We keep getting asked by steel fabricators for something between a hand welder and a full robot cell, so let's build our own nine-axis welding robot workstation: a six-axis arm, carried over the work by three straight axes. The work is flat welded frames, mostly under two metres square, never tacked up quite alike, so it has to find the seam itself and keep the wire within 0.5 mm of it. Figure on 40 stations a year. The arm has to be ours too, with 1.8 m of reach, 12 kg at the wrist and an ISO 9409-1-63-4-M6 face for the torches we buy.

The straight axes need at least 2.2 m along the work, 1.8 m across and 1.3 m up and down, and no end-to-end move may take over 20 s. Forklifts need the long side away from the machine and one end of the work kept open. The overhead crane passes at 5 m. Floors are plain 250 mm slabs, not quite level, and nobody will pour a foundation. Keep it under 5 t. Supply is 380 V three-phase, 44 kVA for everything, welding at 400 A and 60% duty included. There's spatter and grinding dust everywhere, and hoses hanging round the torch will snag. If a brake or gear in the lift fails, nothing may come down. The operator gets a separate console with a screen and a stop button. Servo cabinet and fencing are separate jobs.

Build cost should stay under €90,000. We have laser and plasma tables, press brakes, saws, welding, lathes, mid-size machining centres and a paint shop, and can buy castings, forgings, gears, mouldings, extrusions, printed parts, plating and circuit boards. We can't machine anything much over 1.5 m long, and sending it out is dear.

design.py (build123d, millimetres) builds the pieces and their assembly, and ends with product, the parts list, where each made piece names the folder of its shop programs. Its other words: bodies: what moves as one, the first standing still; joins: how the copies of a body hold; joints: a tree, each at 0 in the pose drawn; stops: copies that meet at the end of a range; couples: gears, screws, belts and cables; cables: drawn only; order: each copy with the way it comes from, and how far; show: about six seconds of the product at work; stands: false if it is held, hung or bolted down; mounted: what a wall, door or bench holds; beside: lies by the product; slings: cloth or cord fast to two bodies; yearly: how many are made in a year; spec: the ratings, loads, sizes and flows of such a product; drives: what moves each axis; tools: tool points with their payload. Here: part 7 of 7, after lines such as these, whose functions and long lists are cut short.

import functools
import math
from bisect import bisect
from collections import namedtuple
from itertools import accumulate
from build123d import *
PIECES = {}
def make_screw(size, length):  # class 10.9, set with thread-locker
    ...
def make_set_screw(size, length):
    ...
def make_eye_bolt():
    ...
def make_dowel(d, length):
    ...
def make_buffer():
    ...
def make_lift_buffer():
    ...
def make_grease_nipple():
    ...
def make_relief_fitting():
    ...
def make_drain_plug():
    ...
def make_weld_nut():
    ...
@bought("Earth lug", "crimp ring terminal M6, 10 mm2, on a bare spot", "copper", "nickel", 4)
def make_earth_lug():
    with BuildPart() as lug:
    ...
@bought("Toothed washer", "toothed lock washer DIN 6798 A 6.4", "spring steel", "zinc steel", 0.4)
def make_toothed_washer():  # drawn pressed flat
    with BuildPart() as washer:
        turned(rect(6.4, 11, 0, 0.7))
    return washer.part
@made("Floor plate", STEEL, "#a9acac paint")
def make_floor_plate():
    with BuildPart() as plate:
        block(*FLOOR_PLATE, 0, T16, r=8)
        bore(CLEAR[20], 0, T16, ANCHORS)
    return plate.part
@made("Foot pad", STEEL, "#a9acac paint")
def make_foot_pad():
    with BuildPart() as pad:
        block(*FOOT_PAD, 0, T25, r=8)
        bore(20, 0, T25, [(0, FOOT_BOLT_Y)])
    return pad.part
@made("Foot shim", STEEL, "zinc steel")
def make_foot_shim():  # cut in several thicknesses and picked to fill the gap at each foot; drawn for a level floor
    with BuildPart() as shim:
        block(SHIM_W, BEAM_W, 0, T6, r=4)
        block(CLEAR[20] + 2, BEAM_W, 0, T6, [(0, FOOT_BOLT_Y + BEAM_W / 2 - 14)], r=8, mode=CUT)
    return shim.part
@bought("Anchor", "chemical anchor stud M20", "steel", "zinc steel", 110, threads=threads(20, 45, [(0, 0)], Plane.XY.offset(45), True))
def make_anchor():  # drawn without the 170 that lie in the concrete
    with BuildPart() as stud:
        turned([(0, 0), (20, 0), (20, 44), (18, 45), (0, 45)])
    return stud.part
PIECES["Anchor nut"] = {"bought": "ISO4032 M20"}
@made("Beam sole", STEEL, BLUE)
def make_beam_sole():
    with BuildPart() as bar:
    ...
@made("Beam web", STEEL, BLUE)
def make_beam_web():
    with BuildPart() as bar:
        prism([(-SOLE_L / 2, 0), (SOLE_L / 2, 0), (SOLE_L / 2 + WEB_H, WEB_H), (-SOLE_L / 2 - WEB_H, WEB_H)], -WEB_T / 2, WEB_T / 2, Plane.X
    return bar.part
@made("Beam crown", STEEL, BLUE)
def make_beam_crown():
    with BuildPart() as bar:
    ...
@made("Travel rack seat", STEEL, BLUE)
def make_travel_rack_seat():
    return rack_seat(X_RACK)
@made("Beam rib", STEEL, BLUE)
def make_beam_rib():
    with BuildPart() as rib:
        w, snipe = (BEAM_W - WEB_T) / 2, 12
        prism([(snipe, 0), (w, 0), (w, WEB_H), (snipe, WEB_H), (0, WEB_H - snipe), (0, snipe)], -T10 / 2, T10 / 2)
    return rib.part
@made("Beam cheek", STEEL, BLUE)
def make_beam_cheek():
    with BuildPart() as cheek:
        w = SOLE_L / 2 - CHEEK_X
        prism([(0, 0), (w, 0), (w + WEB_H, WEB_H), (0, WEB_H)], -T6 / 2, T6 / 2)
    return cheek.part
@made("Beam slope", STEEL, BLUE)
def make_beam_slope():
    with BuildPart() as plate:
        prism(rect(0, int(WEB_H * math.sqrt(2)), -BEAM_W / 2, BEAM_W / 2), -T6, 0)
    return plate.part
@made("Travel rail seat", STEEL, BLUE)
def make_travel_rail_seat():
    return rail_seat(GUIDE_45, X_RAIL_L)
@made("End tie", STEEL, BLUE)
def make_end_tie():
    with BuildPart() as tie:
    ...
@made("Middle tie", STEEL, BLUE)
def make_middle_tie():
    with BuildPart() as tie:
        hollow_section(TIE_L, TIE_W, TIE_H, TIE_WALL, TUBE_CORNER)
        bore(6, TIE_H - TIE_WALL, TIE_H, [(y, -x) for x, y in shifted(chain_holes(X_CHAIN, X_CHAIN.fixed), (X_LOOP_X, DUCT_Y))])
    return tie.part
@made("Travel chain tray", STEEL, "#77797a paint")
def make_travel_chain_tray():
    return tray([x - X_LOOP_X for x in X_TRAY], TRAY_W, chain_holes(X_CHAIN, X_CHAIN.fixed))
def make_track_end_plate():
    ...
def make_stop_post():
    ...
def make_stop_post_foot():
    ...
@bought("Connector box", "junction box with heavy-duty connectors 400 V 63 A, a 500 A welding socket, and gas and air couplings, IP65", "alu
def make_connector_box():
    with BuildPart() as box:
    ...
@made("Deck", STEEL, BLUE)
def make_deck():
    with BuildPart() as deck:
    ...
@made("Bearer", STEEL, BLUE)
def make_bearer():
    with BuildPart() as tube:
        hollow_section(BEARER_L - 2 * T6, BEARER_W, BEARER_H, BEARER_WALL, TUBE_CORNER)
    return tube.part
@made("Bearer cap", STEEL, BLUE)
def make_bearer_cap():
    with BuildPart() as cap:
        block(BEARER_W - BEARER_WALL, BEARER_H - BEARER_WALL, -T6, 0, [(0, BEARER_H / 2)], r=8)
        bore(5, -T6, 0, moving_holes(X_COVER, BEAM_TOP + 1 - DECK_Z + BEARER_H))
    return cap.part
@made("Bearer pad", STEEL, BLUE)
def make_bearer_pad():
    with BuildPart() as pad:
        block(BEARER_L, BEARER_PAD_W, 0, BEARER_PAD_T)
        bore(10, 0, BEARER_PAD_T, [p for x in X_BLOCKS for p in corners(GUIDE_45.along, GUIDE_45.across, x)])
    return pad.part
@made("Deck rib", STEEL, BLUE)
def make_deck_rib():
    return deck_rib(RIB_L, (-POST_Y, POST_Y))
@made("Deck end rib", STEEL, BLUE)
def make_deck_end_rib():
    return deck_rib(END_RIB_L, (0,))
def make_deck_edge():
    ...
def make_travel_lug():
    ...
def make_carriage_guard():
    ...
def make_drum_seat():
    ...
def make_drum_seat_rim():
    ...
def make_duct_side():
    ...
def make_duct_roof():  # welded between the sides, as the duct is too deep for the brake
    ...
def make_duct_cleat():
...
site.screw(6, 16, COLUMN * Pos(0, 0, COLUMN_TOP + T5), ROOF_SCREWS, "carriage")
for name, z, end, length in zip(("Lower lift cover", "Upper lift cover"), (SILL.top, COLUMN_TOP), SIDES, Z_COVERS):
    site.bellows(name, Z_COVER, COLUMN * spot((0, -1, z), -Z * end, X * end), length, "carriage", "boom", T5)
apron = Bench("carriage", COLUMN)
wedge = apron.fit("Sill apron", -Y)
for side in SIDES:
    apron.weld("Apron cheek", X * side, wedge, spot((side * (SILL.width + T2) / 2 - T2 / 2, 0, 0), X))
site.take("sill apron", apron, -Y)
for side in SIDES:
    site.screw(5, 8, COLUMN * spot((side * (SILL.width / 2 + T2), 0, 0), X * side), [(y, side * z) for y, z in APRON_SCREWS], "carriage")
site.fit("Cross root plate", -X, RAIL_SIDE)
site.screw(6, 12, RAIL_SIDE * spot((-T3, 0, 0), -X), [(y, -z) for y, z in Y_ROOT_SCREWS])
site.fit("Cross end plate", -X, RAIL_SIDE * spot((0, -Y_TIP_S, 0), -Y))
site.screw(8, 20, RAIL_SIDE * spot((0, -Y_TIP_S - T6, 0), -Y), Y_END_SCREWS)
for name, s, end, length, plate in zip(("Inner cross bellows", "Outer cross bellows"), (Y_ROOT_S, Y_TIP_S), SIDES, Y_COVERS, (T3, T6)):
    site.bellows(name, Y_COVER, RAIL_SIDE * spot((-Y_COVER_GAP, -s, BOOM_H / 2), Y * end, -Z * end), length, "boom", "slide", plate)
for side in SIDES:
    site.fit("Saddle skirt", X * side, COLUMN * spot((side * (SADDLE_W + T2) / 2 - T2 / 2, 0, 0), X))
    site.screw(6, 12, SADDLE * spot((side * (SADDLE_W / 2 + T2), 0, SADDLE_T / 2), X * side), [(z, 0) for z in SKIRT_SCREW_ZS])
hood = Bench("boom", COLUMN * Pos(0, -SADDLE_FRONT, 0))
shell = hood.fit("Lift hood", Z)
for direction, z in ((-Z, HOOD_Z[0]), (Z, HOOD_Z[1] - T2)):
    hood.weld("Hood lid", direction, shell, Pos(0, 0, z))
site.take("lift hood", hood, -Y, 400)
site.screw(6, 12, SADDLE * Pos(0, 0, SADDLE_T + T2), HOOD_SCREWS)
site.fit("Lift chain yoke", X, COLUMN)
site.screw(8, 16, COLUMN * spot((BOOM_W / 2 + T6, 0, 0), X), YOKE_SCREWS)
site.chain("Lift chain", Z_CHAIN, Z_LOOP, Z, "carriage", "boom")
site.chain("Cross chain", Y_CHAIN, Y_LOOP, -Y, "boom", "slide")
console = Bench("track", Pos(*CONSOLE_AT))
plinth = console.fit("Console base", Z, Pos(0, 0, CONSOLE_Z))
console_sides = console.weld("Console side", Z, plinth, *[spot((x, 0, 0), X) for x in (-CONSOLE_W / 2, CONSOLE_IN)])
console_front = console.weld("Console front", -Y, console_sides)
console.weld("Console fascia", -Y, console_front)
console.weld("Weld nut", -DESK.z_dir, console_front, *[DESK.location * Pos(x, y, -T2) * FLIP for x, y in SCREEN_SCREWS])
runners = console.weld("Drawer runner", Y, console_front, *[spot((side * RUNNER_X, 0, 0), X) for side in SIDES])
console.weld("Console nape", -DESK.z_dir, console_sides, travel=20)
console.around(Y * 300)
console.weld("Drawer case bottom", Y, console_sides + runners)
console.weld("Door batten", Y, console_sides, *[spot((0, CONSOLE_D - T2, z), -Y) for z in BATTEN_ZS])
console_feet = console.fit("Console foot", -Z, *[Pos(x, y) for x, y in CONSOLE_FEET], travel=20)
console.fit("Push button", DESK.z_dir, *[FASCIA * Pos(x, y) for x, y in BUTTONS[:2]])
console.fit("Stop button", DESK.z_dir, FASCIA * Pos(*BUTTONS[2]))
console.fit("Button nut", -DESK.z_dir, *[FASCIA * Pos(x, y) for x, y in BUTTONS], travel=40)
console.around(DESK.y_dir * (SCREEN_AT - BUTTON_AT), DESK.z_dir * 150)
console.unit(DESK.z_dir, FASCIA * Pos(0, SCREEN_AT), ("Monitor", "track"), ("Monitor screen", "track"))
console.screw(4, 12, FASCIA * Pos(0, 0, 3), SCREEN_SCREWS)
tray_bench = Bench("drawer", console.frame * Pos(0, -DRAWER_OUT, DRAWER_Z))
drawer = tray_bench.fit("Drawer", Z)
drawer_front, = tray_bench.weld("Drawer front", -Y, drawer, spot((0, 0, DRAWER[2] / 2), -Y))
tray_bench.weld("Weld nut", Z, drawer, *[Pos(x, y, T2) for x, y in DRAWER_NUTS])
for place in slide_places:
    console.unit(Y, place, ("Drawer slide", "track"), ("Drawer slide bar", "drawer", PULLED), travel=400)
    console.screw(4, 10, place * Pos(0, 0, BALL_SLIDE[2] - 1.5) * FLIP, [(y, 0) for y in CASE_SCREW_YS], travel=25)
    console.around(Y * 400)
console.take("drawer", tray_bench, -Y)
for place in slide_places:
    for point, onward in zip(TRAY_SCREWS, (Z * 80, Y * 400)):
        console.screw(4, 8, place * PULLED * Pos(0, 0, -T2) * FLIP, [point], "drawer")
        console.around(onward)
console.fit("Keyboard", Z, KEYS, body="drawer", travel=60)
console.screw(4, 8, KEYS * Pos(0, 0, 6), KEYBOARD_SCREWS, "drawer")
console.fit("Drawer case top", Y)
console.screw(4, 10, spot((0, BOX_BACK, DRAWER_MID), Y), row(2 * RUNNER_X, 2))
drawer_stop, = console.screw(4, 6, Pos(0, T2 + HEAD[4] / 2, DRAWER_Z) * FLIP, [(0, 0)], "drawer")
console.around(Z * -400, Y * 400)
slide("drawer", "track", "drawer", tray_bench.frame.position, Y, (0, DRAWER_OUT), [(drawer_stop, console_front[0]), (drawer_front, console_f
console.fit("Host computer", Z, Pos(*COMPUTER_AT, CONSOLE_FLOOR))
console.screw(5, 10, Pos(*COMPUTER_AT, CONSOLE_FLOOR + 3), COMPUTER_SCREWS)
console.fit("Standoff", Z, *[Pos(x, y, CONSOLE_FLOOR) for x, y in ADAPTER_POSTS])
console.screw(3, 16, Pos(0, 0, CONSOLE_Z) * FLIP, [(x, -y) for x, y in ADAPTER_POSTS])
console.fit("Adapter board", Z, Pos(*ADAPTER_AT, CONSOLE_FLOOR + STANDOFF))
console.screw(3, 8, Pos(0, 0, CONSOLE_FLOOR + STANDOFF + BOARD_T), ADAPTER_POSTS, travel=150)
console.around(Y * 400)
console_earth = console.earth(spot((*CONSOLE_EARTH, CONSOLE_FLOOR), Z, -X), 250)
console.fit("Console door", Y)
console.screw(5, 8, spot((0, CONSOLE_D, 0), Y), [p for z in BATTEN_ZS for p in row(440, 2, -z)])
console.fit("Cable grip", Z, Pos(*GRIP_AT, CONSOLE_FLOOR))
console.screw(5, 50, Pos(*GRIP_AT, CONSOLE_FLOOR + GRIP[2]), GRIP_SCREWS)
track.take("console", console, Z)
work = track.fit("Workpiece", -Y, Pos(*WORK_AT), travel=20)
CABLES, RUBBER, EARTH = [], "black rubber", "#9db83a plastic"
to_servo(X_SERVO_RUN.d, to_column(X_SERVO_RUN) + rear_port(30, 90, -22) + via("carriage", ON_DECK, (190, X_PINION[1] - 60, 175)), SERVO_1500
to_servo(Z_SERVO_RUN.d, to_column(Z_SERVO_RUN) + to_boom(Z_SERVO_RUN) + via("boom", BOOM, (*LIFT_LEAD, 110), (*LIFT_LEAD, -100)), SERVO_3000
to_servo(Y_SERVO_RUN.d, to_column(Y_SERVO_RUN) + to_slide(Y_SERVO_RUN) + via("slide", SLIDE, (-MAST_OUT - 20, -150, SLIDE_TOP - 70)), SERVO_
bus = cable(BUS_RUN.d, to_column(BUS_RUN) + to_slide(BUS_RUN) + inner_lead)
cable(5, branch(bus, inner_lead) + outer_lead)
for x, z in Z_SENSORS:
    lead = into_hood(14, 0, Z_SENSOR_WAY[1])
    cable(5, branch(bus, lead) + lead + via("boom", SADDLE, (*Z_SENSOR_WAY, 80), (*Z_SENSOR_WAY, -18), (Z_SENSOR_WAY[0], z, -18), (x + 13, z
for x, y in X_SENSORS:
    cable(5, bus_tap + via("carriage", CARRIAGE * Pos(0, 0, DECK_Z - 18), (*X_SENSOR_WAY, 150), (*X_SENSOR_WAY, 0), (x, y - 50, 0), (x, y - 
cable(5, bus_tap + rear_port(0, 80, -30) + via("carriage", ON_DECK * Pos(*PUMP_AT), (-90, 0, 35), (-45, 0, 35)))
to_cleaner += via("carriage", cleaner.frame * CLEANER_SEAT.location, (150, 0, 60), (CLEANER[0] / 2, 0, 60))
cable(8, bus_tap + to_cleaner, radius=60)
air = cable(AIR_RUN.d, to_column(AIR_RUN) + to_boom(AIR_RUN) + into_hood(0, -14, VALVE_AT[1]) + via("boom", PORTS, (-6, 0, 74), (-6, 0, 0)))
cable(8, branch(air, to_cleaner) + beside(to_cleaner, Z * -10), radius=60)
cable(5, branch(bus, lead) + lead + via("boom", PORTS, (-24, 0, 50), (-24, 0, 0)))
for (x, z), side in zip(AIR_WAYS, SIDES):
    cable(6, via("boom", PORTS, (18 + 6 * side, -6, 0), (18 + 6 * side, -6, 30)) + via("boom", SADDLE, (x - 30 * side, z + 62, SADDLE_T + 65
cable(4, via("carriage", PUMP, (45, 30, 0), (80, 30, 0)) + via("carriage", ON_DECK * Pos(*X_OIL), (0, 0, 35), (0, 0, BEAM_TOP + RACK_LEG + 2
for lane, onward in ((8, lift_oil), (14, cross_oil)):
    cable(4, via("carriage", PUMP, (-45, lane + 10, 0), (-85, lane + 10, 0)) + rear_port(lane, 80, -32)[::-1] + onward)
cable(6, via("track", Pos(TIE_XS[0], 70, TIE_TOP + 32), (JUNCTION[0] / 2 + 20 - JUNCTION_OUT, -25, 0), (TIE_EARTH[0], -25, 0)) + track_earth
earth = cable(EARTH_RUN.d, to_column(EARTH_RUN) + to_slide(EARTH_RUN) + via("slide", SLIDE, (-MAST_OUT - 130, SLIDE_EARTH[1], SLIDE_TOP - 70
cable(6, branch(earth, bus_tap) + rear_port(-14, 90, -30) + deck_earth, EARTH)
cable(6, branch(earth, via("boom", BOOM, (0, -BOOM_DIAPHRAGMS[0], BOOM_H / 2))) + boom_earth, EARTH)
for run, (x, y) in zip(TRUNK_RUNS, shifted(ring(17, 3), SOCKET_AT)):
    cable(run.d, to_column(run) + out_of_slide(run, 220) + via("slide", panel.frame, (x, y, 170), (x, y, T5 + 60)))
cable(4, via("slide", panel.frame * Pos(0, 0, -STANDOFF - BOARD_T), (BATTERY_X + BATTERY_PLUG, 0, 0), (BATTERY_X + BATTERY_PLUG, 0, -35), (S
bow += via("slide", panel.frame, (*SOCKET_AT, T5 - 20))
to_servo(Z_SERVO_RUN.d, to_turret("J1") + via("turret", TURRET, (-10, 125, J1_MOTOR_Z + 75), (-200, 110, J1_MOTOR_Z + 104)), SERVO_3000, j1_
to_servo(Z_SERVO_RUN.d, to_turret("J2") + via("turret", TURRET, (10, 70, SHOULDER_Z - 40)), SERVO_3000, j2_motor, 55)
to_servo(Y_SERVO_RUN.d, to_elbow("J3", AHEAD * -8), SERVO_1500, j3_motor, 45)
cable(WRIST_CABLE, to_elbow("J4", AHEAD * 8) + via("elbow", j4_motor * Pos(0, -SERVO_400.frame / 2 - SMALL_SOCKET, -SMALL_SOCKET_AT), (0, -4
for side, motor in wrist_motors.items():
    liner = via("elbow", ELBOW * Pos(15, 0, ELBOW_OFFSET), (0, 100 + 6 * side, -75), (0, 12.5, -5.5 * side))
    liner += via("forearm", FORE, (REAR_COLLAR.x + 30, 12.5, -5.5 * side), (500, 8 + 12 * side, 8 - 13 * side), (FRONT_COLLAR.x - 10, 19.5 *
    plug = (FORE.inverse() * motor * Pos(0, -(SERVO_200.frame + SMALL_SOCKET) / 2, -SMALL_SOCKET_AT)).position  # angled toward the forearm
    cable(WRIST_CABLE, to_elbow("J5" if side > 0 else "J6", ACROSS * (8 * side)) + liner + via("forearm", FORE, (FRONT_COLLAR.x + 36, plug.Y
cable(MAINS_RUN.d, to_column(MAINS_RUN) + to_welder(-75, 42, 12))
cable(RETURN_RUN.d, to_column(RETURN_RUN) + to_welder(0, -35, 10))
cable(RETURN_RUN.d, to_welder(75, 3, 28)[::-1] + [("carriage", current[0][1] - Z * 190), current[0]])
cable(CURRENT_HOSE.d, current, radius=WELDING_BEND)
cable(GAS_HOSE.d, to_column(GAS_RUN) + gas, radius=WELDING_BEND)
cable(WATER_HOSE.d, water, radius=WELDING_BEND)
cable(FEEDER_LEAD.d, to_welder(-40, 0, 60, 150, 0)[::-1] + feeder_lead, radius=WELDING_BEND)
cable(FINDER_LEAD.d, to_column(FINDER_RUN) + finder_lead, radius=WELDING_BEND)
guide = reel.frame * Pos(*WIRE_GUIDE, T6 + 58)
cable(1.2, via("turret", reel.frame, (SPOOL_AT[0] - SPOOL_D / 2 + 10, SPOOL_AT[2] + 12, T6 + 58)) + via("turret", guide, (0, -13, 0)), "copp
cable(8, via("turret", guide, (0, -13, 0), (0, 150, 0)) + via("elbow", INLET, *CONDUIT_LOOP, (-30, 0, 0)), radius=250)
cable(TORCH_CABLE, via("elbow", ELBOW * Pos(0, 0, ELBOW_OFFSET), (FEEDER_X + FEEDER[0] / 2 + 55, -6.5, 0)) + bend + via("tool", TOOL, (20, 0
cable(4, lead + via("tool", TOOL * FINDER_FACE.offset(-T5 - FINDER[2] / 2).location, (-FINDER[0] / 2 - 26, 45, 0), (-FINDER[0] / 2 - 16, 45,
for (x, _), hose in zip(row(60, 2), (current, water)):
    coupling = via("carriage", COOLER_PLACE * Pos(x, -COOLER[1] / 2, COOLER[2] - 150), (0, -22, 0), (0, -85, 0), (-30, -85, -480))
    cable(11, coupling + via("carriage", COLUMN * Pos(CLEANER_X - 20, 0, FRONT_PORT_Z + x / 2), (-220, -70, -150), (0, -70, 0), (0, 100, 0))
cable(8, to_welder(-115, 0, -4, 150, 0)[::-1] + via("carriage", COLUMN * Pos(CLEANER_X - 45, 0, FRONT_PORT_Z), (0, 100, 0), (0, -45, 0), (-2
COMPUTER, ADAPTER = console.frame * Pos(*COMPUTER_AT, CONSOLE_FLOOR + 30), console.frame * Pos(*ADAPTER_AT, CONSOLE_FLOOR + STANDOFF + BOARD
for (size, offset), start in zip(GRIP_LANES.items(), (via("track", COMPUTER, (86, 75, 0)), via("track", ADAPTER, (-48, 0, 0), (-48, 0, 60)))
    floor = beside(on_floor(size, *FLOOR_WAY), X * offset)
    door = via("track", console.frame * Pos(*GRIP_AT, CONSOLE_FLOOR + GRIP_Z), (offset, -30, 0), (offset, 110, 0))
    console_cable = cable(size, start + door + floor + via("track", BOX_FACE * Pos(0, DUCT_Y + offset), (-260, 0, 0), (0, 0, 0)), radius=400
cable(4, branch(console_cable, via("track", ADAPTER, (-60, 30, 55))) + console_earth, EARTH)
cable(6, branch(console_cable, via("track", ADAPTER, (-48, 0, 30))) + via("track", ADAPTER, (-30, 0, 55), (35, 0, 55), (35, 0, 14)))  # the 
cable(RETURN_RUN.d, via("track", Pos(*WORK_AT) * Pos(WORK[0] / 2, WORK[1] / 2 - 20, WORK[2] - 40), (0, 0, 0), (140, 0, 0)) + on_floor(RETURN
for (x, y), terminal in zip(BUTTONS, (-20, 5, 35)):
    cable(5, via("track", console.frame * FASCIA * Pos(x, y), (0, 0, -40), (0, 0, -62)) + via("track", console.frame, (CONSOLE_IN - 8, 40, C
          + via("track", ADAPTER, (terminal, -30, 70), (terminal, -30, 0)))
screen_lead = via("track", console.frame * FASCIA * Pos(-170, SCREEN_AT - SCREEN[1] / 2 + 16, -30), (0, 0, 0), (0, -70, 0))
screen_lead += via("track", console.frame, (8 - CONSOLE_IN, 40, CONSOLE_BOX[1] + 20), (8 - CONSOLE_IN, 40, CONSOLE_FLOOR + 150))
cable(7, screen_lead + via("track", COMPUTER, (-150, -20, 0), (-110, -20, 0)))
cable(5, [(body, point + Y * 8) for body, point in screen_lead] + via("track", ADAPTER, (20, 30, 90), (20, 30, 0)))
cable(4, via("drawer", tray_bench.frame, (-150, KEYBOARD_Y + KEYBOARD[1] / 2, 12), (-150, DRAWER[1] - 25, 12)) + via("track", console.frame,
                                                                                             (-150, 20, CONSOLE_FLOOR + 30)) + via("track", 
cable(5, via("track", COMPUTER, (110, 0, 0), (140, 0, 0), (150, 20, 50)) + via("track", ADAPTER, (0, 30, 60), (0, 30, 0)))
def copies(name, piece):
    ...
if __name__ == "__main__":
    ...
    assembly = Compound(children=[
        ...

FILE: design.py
        *copies("Deck edge", make_deck_edge()),  # Deck edge
        *copies("Travel lug", make_travel_lug()),  # Travel lug
        *copies("Duct cleat", make_duct_cleat()),  # Duct cleat
        *copies("Travel block", make_travel_block()),  # Travel block
        *copies("Limit sensor", make_limit_sensor()),  # Limit sensor
        *copies("Grommet 14", make_grommet_14()),  # Grommet 14
        *copies("Stop post foot", make_stop_post_foot()),  # Stop post foot
        *copies("Stop post", make_stop_post()),  # Stop post
        *copies("Buffer", make_buffer()),  # Buffer
        *copies("Track end plate", make_track_end_plate()),  # Track end plate
        *copies("Large drive plate", make_large_drive_plate()),  # Large drive plate
        *copies("Push block", make_push_block()),  # Push block
        *copies("Travel reducer", make_travel_reducer()),  # Travel reducer
        *copies("Travel reducer output", make_travel_reducer_output()),  # Travel reducer output
        *copies("Travel pinion", make_travel_pinion()),  # Travel pinion
        *copies("Travel motor adapter", make_travel_motor_adapter()),  # Travel motor adapter
        *copies("Servo 1500 W", make_servo_1500_w()),  # Servo 1500 W
        *copies("Servo 1500 W rotor", make_servo_1500_w_rotor()),  # Servo 1500 W rotor
        *copies("Travel input gear", make_travel_input_gear()),  # Travel input gear
        *copies("Column lower front", make_column_lower_front()),  # Column lower front
        *copies("Column upper front", make_column_upper_front()),  # Column upper front
        *copies("Column lower left side", make_column_lower_left_side()),  # Column lower left side
        *copies("Column upper left side", make_column_upper_left_side()),  # Column upper left side
        *copies("Column lower right side", make_column_lower_right_side()),  # Column lower right side
        *copies("Column upper right side", make_column_upper_right_side()),  # Column upper right side
        *copies("Column diaphragm", make_column_diaphragm()),  # Column diaphragm
        *copies("Column knee", make_column_knee()),  # Column knee
        *copies("Column lower back", make_column_lower_back()),  # Column lower back
        *copies("Column upper back", make_column_upper_back()),  # Column upper back
        *copies("Column foot", make_column_foot()),  # Column foot
        *copies("Column gusset", make_column_gusset()),  # Column gusset
        *copies("Column cap", make_column_cap()),  # Column cap
        *copies("Lift rail seat", make_lift_rail_seat()),  # Lift rail seat
        *copies("Lift rack seat", make_lift_rack_seat()),  # Lift rack seat
        *copies("Lift stop block", make_lift_stop_block()),  # Lift stop block
        *copies("Lift limit cam", make_lift_limit_cam()),  # Lift limit cam
        *copies("Lift chain tray", make_lift_chain_tray()),  # Lift chain tray
        *copies("Lift buffer", make_lift_buffer()),  # Lift buffer
        *copies("Grommet 150", make_grommet_150()),  # Grommet 150
        *copies("Eye bolt", make_eye_bolt()),  # Eye bolt
        *copies("Lift rail bed", make_lift_rail_bed()),  # Lift rail bed
        *copies("Lift rail", make_lift_rail()),  # Lift rail
        *copies("Lift rack", make_lift_rack()),  # Lift rack
        *copies("Lift block", make_lift_block()),  # Lift block
        *copies("Rail clamp", make_rail_clamp()),  # Rail clamp
        *copies("Saddle", make_saddle()),  # Saddle
        *copies("Lift lug", make_lift_lug()),  # Lift lug
        *copies("Saddle rib", make_saddle_rib()),  # Saddle rib
        *copies("Lift felt axle", make_lift_felt_axle()),  # Lift felt axle
        *copies("Lift felt pinion", make_lift_felt_pinion()),  # Lift felt pinion
        *copies("Clamp valve", make_clamp_valve()),  # Clamp valve
        *copies("Cover cleat", make_cover_cleat()),  # Cover cleat
        *copies("Lift reducer", make_lift_reducer()),  # Lift reducer
        *copies("Lift reducer output", make_lift_reducer_output()),  # Lift reducer output
        *copies("Lift pinion", make_lift_pinion()),  # Lift pinion
        *copies("Lift motor adapter", make_lift_motor_adapter()),  # Lift motor adapter
        *copies("Servo 3 kW", make_servo_3_kw()),  # Servo 3 kW
        *copies("Servo 3 kW rotor", make_servo_3_kw_rotor()),  # Servo 3 kW rotor
        *copies("Lift input gear", make_lift_input_gear()),  # Lift input gear
        *copies("Boom bottom", make_boom_bottom()),  # Boom bottom
        *copies("Boom rail side", make_boom_rail_side()),  # Boom rail side
        *copies("Boom side", make_boom_side()),  # Boom side
        *copies("Boom diaphragm", make_boom_diaphragm()),  # Boom diaphragm
        *copies("Boom top", make_boom_top()),  # Boom top
        *copies("Boom ramp", make_boom_ramp()),  # Boom ramp
        *copies("Boom root top", make_boom_root_top()),  # Boom root top
        *copies("Boom flange", make_boom_flange()),  # Boom flange
        *copies("Boom tip", make_boom_tip()),  # Boom tip
        *copies("Eye pad", make_eye_pad()),  # Eye pad
        *copies("Cross rail seat", make_cross_rail_seat()),  # Cross rail seat
        *copies("Cross rack seat", make_cross_rack_seat()),  # Cross rack seat
        *copies("Cross stop block", make_cross_stop_block()),  # Cross stop block
        *copies("Cross limit cam", make_cross_limit_cam()),  # Cross limit cam
        *copies("Tray arm", make_tray_arm()),  # Tray arm
        *copies("Cross chain tray", make_cross_chain_tray()),  # Cross chain tray
        *copies("Grommet 50", make_grommet_50()),  # Grommet 50
        *copies("Cross rail bed", make_cross_rail_bed()),  # Cross rail bed
        *copies("Cross rail", make_cross_rail()),  # Cross rail
        *copies("Cross rack", make_cross_rack()),  # Cross rack
        *copies("Cross block", make_cross_block()),  # Cross block
        *copies("Slide floor", make_slide_floor()),  # Slide floor
        *copies("Slide back", make_slide_back()),  # Slide back
        *copies("Slide cheek", make_slide_cheek()),  # Slide cheek
        *copies("Slide bridge", make_slide_bridge()),  # Slide bridge
        *copies("Chain mast", make_chain_mast()),  # Chain mast
        *copies("Mast head", make_mast_head()),  # Mast head
        *copies("Cross lug", make_cross_lug()),  # Cross lug
        *copies("Cross felt axle", make_cross_felt_axle()),  # Cross felt axle
        *copies("Cross felt pinion", make_cross_felt_pinion()),  # Cross felt pinion
        *copies("Grommet 70", make_grommet_70()),  # Grommet 70
        *copies("Small drive plate", make_small_drive_plate()),  # Small drive plate
        *copies("Cross reducer", make_cross_reducer()),  # Cross reducer
        *copies("Cross reducer output", make_cross_reducer_output()),  # Cross reducer output
        *copies("Cross pinion", make_cross_pinion()),  # Cross pinion
        *copies("Cross motor adapter", make_cross_motor_adapter()),  # Cross motor adapter
        *copies("Cross input gear", make_cross_input_gear()),  # Cross input gear
        *copies("Turret", make_turret()),  # Turret
        *copies("Waist sleeve", make_waist_sleeve()),  # Waist sleeve
        *copies("Waist reducer", make_waist_reducer()),  # Waist reducer
        *copies("Waist lip seal", make_waist_lip_seal()),  # Waist lip seal
        *copies("Waist reducer output", make_waist_reducer_output()),  # Waist reducer output
        *copies("Waist centre gear", make_waist_centre_gear()),  # Waist centre gear
        *copies("Grease nipple", make_grease_nipple()),  # Grease nipple
        *copies("Drain plug", make_drain_plug()),  # Drain plug
        *copies("Stop sleeve", make_stop_sleeve()),  # Stop sleeve
        *copies("Arm base", make_arm_base()),  # Arm base
        *copies("Sleeve seal", make_sleeve_seal()),  # Sleeve seal
        *copies("Relief fitting", make_relief_fitting()),  # Relief fitting
        *copies("Waist stop block", make_waist_stop_block()),  # Waist stop block
        *copies("Waist input gear", make_waist_input_gear()),  # Waist input gear
        *copies("Shoulder reducer", make_shoulder_reducer()),  # Shoulder reducer
        *copies("Shoulder lip seal", make_shoulder_lip_seal()),  # Shoulder lip seal
        *copies("Shoulder reducer output", make_shoulder_reducer_output()),  # Shoulder reducer output
        *copies("Shoulder input gear", make_shoulder_input_gear()),  # Shoulder input gear
        *copies("Connector plate", make_connector_plate()),  # Connector plate
        *copies("Arm socket", make_arm_socket()),  # Arm socket
        *copies("Standoff", make_standoff()),  # Standoff
        *copies("Battery board", make_battery_board()),  # Battery board
        *copies("Upper arm", make_upper_arm()),  # Upper arm
        *copies("Core plug", make_core_plug()),  # Core plug
        *copies("Harness guard", make_harness_guard()),  # Harness guard
        *copies("Elbow", make_elbow()),  # Elbow
        *copies("Grommet 32", make_grommet_32()),  # Grommet 32
        *copies("Elbow reducer", make_elbow_reducer()),  # Elbow reducer
        *copies("Elbow lip seal", make_elbow_lip_seal()),  # Elbow lip seal
        *copies("Elbow reducer output", make_elbow_reducer_output()),  # Elbow reducer output
        *copies("Elbow input gear", make_elbow_input_gear()),  # Elbow input gear
        *copies("Roll reducer", make_roll_reducer()),  # Roll reducer
        *copies("Roll reducer output", make_roll_reducer_output()),  # Roll reducer output
        *copies("Roll wave generator", make_roll_wave_generator()),  # Roll wave generator
        *copies("Roll drive tube", make_roll_drive_tube()),  # Roll drive tube
        *copies("Roll motor plate", make_roll_motor_plate()),  # Roll motor plate
        *copies("Roll bearing outer ring", make_roll_bearing_outer_ring()),  # Roll bearing outer ring
        *copies("Roll bearing inner ring", make_roll_bearing_inner_ring()),  # Roll bearing inner ring
        *copies("Wrist motor plate", make_wrist_motor_plate()),  # Wrist motor plate
        *copies("Servo 400 W", make_servo_400_w()),  # Servo 400 W
        *copies("Servo 400 W rotor", make_servo_400_w_rotor()),  # Servo 400 W rotor
        *copies("Pulley 72", make_pulley_72()),  # Pulley 72
        *copies("Pulley 64", make_pulley_64()),  # Pulley 64
        *copies("Roll belt", make_roll_belt()),  # Roll belt
        *copies("Roll belt cover", make_roll_belt_cover()),  # Roll belt cover
        *copies("Forearm flange", make_forearm_flange()),  # Forearm flange
        *copies("Cable liner", make_cable_liner()),  # Cable liner
        *copies("Forearm", make_forearm()),  # Forearm
        *copies("Wrist fork", make_wrist_fork()),  # Wrist fork
        *copies("Wrist body", make_wrist_body()),  # Wrist body
        *copies("Bend reducer", make_bend_reducer()),  # Bend reducer
        *copies("Bend reducer output", make_bend_reducer_output()),  # Bend reducer output
        *copies("Bend wave generator", make_bend_wave_generator()),  # Bend wave generator
        *copies("Sealing cap", make_sealing_cap()),  # Sealing cap
        *copies("Cable guide", make_cable_guide()),  # Cable guide
        *copies("Trunnion", make_trunnion()),  # Trunnion
        *copies("Trunnion bearing outer ring", make_trunnion_bearing_outer_ring()),  # Trunnion bearing outer ring
        *copies("Trunnion bearing inner ring", make_trunnion_bearing_inner_ring()),  # Trunnion bearing inner ring
        *copies("Twist reducer", make_twist_reducer()),  # Twist reducer
        *copies("Twist reducer output", make_twist_reducer_output()),  # Twist reducer output
        *copies("Twist wave generator", make_twist_wave_generator()),  # Twist wave generator
        *copies("Mitre pinion", make_mitre_pinion()),  # Mitre pinion
        *copies("Twist housing", make_twist_housing()),  # Twist housing
        *copies("Twist bearing outer ring", make_twist_bearing_outer_ring()),  # Twist bearing outer ring
        *copies("Twist bearing inner ring", make_twist_bearing_inner_ring()),  # Twist bearing inner ring
        *copies("Twist seal", make_twist_seal()),  # Twist seal
        *copies("Twist spindle", make_twist_spindle()),  # Twist spindle
        *copies("Guide ring", make_guide_ring()),  # Guide ring
        *copies("Tool flange", make_tool_flange()),  # Tool flange
        *copies("Mitre wheel", make_mitre_wheel()),  # Mitre wheel
        *copies("Servo 200 W", make_servo_200_w()),  # Servo 200 W
        *copies("Servo 200 W rotor", make_servo_200_w_rotor()),  # Servo 200 W rotor
        *copies("Pulley 32", make_pulley_32()),  # Pulley 32
        *copies("J5 belt", make_j5_belt()),  # J5 belt
        *copies("Fork cover", make_fork_cover()),  # Fork cover
        *copies("Short servo 400 W", make_short_servo_400_w()),  # Short servo 400 W
        *copies("Short servo 400 W rotor", make_short_servo_400_w_rotor()),  # Short servo 400 W rotor
        *copies("Pulley 38", make_pulley_38()),  # Pulley 38
        *copies("J6 belt", make_j6_belt()),  # J6 belt
        *copies("Collision sensor", make_collision_sensor()),  # Collision sensor
        *copies("Torch body", make_torch_body()),  # Torch body
        *copies("Torch neck", make_torch_neck()),  # Torch neck
        *copies("Finder bracket", make_finder_bracket()),  # Finder bracket
        *copies("Finder lead guard", make_finder_lead_guard()),  # Finder lead guard
        *copies("Seam finder", make_seam_finder()),  # Seam finder
        *copies("Feeder bracket", make_feeder_bracket()),  # Feeder bracket
        *copies("Wire feeder", make_wire_feeder()),  # Wire feeder
        *copies("Spool bracket", make_spool_bracket()),  # Spool bracket
        *copies("Spool hub", make_spool_hub()),  # Spool hub
        *copies("Wire spool", make_wire_spool()),  # Wire spool
        *copies("Wire coil", make_wire_coil()),  # Wire coil
        *copies("Wire guide", make_wire_guide()),  # Wire guide
        *copies("Lubricator", make_lubricator()),  # Lubricator
        *copies("Cover sill", make_cover_sill()),  # Cover sill
        *copies("Sill gusset", make_sill_gusset()),  # Sill gusset
        *copies("Welder shelf", make_welder_shelf()),  # Welder shelf
        *copies("Shelf gusset", make_shelf_gusset()),  # Shelf gusset
        *copies("Cooler shelf", make_cooler_shelf()),  # Cooler shelf
        *copies("Welder", make_welder()),  # Welder
        *copies("Welder end", make_welder_end()),  # Welder end
        *copies("Welder panel", make_welder_panel()),  # Welder panel
        *copies("Cooler", make_cooler()),  # Cooler
        *copies("Cooler tank window", make_cooler_tank_window()),  # Cooler tank window
        *copies("Cleaner bracket", make_cleaner_bracket()),  # Cleaner bracket
        *copies("Torch cleaner", make_torch_cleaner()),  # Torch cleaner
        *copies("Cleaner head", make_cleaner_head()),  # Cleaner head
        *copies("Travel chain", make_travel_chain()),  # Travel chain
        *copies("Duct roof", make_duct_roof()),  # Duct roof
        *copies("Duct side", make_duct_side()),  # Duct side
        *copies("Drum seat", make_drum_seat()),  # Drum seat
        *copies("Drum seat rim", make_drum_seat_rim()),  # Drum seat rim
        *copies("Carriage guard", make_carriage_guard()),  # Carriage guard
        *copies("Slide cover", make_slide_cover()),  # Slide cover
        *copies("Travel cover frame", make_travel_cover_frame()),  # Travel cover frame
        *copies("Long front bellows", make_long_front_bellows()),  # Long front bellows
        *copies("Short front bellows", make_short_front_bellows()),  # Short front bellows
        *copies("Long rear bellows", make_long_rear_bellows()),  # Long rear bellows
        *copies("Short rear bellows", make_short_rear_bellows()),  # Short rear bellows
        *copies("Cover roof", make_cover_roof()),  # Cover roof
        *copies("Lift cover frame", make_lift_cover_frame()),  # Lift cover frame
        *copies("Lower lift cover", make_lower_lift_cover()),  # Lower lift cover
        *copies("Upper lift cover", make_upper_lift_cover()),  # Upper lift cover
        *copies("Sill apron", make_sill_apron()),  # Sill apron
        *copies("Apron cheek", make_apron_cheek()),  # Apron cheek
        *copies("Cross root plate", make_cross_root_plate()),  # Cross root plate
        *copies("Cross end plate", make_cross_end_plate()),  # Cross end plate
        *copies("Cross cover frame", make_cross_cover_frame()),  # Cross cover frame
        *copies("Inner cross bellows", make_inner_cross_bellows()),  # Inner cross bellows
        *copies("Outer cross bellows", make_outer_cross_bellows()),  # Outer cross bellows
        *copies("Saddle skirt", make_saddle_skirt()),  # Saddle skirt
        *copies("Lift hood", make_lift_hood()),  # Lift hood
        *copies("Hood lid", make_hood_lid()),  # Hood lid
        *copies("Lift chain yoke", make_lift_chain_yoke()),  # Lift chain yoke
        *copies("Lift chain", make_lift_chain()),  # Lift chain
        *copies("Cross chain", make_cross_chain()),  # Cross chain
        *copies("Console base", make_console_base()),  # Console base
        *copies("Console side", make_console_side()),  # Console side
        *copies("Console front", make_console_front()),  # Console front
        *copies("Console fascia", make_console_fascia()),  # Console fascia
        *copies("Weld nut", make_weld_nut()),  # Weld nut
        *copies("Drawer runner", make_drawer_runner()),  # Drawer runner
        *copies("Console nape", make_console_nape()),  # Console nape
        *copies("Drawer case bottom", make_drawer_case_bottom()),  # Drawer case bottom
        *copies("Door batten", make_door_batten()),  # Door batten
        *copies("Console foot", make_console_foot()),  # Console foot
        *copies("Push button", make_push_button()),  # Push button
        *copies("Stop button", make_stop_button()),  # Stop button
        *copies("Button nut", make_button_nut()),  # Button nut
        *copies("Monitor", make_monitor()),  # Monitor
        *copies("Monitor screen", make_monitor_screen()),  # Monitor screen
        *copies("Drawer", make_drawer()),  # Drawer
        *copies("Drawer front", make_drawer_front()),  # Drawer front
        *copies("Drawer slide", make_drawer_slide()),  # Drawer slide
        *copies("Drawer slide bar", make_drawer_slide_bar()),  # Drawer slide bar
        *copies("Keyboard", make_keyboard()),  # Keyboard
        *copies("Drawer case top", make_drawer_case_top()),  # Drawer case top
        *copies("Host computer", make_host_computer()),  # Host computer
        *copies("Adapter board", make_adapter_board()),  # Adapter board
        *copies("Console door", make_console_door()),  # Console door
        *copies("Cable grip", make_cable_grip()),  # Cable grip
        *copies("Workpiece", make_workpiece()),  # Workpiece
        *copies("Dowel 4x10", make_dowel(4, 10)),  # Dowel 4x10
        *copies("Dowel 12x40", make_dowel(12, 40)),  # Dowel 12x40
        *copies("Screw M3x8", make_screw(3, 8)),  # Screw M3x8
        *copies("Screw M3x10", make_screw(3, 10)),  # Screw M3x10
        *copies("Screw M3x16", make_screw(3, 16)),  # Screw M3x16
        *copies("Screw M3x30", make_screw(3, 30)),  # Screw M3x30
        *copies("Screw M4x6", make_screw(4, 6)),  # Screw M4x6
        *copies("Screw M4x8", make_screw(4, 8)),  # Screw M4x8
        *copies("Screw M4x10", make_screw(4, 10)),  # Screw M4x10
        *copies("Screw M4x12", make_screw(4, 12)),  # Screw M4x12
        *copies("Screw M4x30", make_screw(4, 30)),  # Screw M4x30
        *copies("Screw M4x60", make_screw(4, 60)),  # Screw M4x60
        *copies("Screw M5x8", make_screw(5, 8)),  # Screw M5x8
        *copies("Screw M5x10", make_screw(5, 10)),  # Screw M5x10
        *copies("Screw M5x12", make_screw(5, 12)),  # Screw M5x12
        *copies("Screw M5x16", make_screw(5, 16)),  # Screw M5x16
        *copies("Screw M5x20", make_screw(5, 20)),  # Screw M5x20
        *copies("Screw M5x25", make_screw(5, 25)),  # Screw M5x25
        *copies("Screw M5x50", make_screw(5, 50)),  # Screw M5x50
        *copies("Screw M6x10", make_screw(6, 10)),  # Screw M6x10
        *copies("Screw M6x12", make_screw(6, 12)),  # Screw M6x12
        *copies("Screw M6x16", make_screw(6, 16)),  # Screw M6x16
        *copies("Screw M6x20", make_screw(6, 20)),  # Screw M6x20
        *copies("Screw M6x25", make_screw(6, 25)),  # Screw M6x25
        *copies("Screw M6x35", make_screw(6, 35)),  # Screw M6x35
        *copies("Screw M6x60", make_screw(6, 60)),  # Screw M6x60
        *copies("Screw M8x16", make_screw(8, 16)),  # Screw M8x16
        *copies("Screw M8x20", make_screw(8, 20)),  # Screw M8x20
        *copies("Screw M8x25", make_screw(8, 25)),  # Screw M8x25
        *copies("Screw M8x30", make_screw(8, 30)),  # Screw M8x30
        *copies("Screw M8x35", make_screw(8, 35)),  # Screw M8x35
        *copies("Screw M8x55", make_screw(8, 55)),  # Screw M8x55
        *copies("Screw M10x20", make_screw(10, 20)),  # Screw M10x20
        *copies("Screw M10x25", make_screw(10, 25)),  # Screw M10x25
        *copies("Screw M10x30", make_screw(10, 30)),  # Screw M10x30
        *copies("Screw M10x35", make_screw(10, 35)),  # Screw M10x35
        *copies("Screw M10x40", make_screw(10, 40)),  # Screw M10x40
        *copies("Screw M10x55", make_screw(10, 55)),  # Screw M10x55
        *copies("Screw M10x65", make_screw(10, 65)),  # Screw M10x65
        *copies("Screw M12x25", make_screw(12, 25)),  # Screw M12x25
        *copies("Screw M12x35", make_screw(12, 35)),  # Screw M12x35
        *copies("Screw M12x40", make_screw(12, 40)),  # Screw M12x40
        *copies("Screw M12x45", make_screw(12, 45)),  # Screw M12x45
        *copies("Screw M12x50", make_screw(12, 50)),  # Screw M12x50
        *copies("Screw M16x40", make_screw(16, 40)),  # Screw M16x40
        *copies("Screw M20x45", make_screw(20, 45)),  # Screw M20x45
        *copies("Screw M20x55", make_screw(20, 55)),  # Screw M20x55
        *copies("Set screw M4x6", make_set_screw(4, 6)),  # Set screw M4x6
        *copies("Set screw M16x20", make_set_screw(16, 20)),  # Set screw M16x20
    ])

product = {
    "name": "Nine-axis cantilever welding robot workstation",
    "yearly": 40,
    "pieces": PIECES,
    "bodies": BODIES,
    "joins": JOINS,
    "joints": JOINTS,
    "stops": STOPS,
    "couples": COUPLES,
    "drives": DRIVES,
    "slings": SLINGS,
    "tools": [{"on": tool_flange, "at": TOOL.position, "payload_kg": 12}],
    "order": track.steps,
    "stands": False,
    "mounted": floor_plates + anchors,
    "beside": work + console_feet,  # the whole console stands free on these feet, though it is listed with the track
    # Supply, from a cabinet of its own (left out, with the main switch, a fuse for each rail and the inputs of the site's guarding) to the connector box on the track:
    #   3 x 380 V, 20 A: nine servo drivers in the cabinet. Each motor has a hybrid cable with its phases, 24 V brake and encoder pairs:
    #   Z, J1, J2 3 kW (28 A peak, 2.5 mm2); X, Y, J3 1.5 kW (14 A, 1.5 mm2); on 230 V drivers J4, J6 400 W (8 A, 0.75 mm2) and J5 200 W (5 A, 0.5 mm2).
    #   As far as the arm's socket J1 to J6 share three trunk cables: J1 and J2; J3 to J6; brakes and encoders. Two 3.6 V cells on the battery board keep the encoders' count.
    #   3 x 380 V, 47 A, 4 x 16 mm2: welder. A lead of 95 mm2 and then the water-cooled current hose take its 500 A to the feeder and on to the torch; the feeder's lead takes 24 V.
    #   The return lead (95 mm2) runs from the work through the box and the travel chain back to the welder.
    #   230 V, 2 A, from the welder's fused outlet: cooler.
    #   Earth: a wire and a screw each for track, carriage, boom, slide and console; motors, arm, welder and cooler have a core in their cables.
    #   24 V, 10 A: the bus of the six limit sensors, lubricator, cleaner and clamp valve; console, fused at 5 A on its board. 12 V, 1 A: seam finder, by its own lead.
    #   Each of the stop button's two contacts has its own screened pair and its own tracks on the adapter board, to the safety relay in the cabinet, which tests them with its own pulses.
    #   That relay takes torque off all drivers, drops the brakes, vents the clamps and ends the arc; it stays off until the reset button is pressed and let go.
    #   The cabinet also vents the clamps when the lift motor's load vanishes, and caps the drivers' joint power at what the welder leaves.
    "cables": CABLES,
    "show": [
        {"move": {"X": -1000, "Y": 900, "Z": 700, "J1": -50, "J2": -30, "J3": 25, "J4": 45, "J5": 60, "J6": 60}, "seconds": 1.4},
        {"move": {"X": -470, "Y": 875, "Z": 200, "J1": -44, "J2": 8.5, "J3": 4, "J4": 8, "J5": 41, "J6": 110}, "seconds": 1},
        {"move": {"Z": -100}, "seconds": 0.5},
        {"move": {"Y": -150}, "seconds": 1.5, "steady": True},
        {"move": {"X": -285, "J1": -26.5, "J2": 19.5, "J3": 2.5, "J4": 9, "J5": 60.5, "J6": 184}, "seconds": 0.7},
        {"move": {"X": -25}, "seconds": 0.6, "steady": True},
        {"move": {"Z": 500}, "seconds": 0.7},
    ],
    "spec": {"grams": 4500000, "volts": 380, "watts": 44000},  # 44 kVA
}
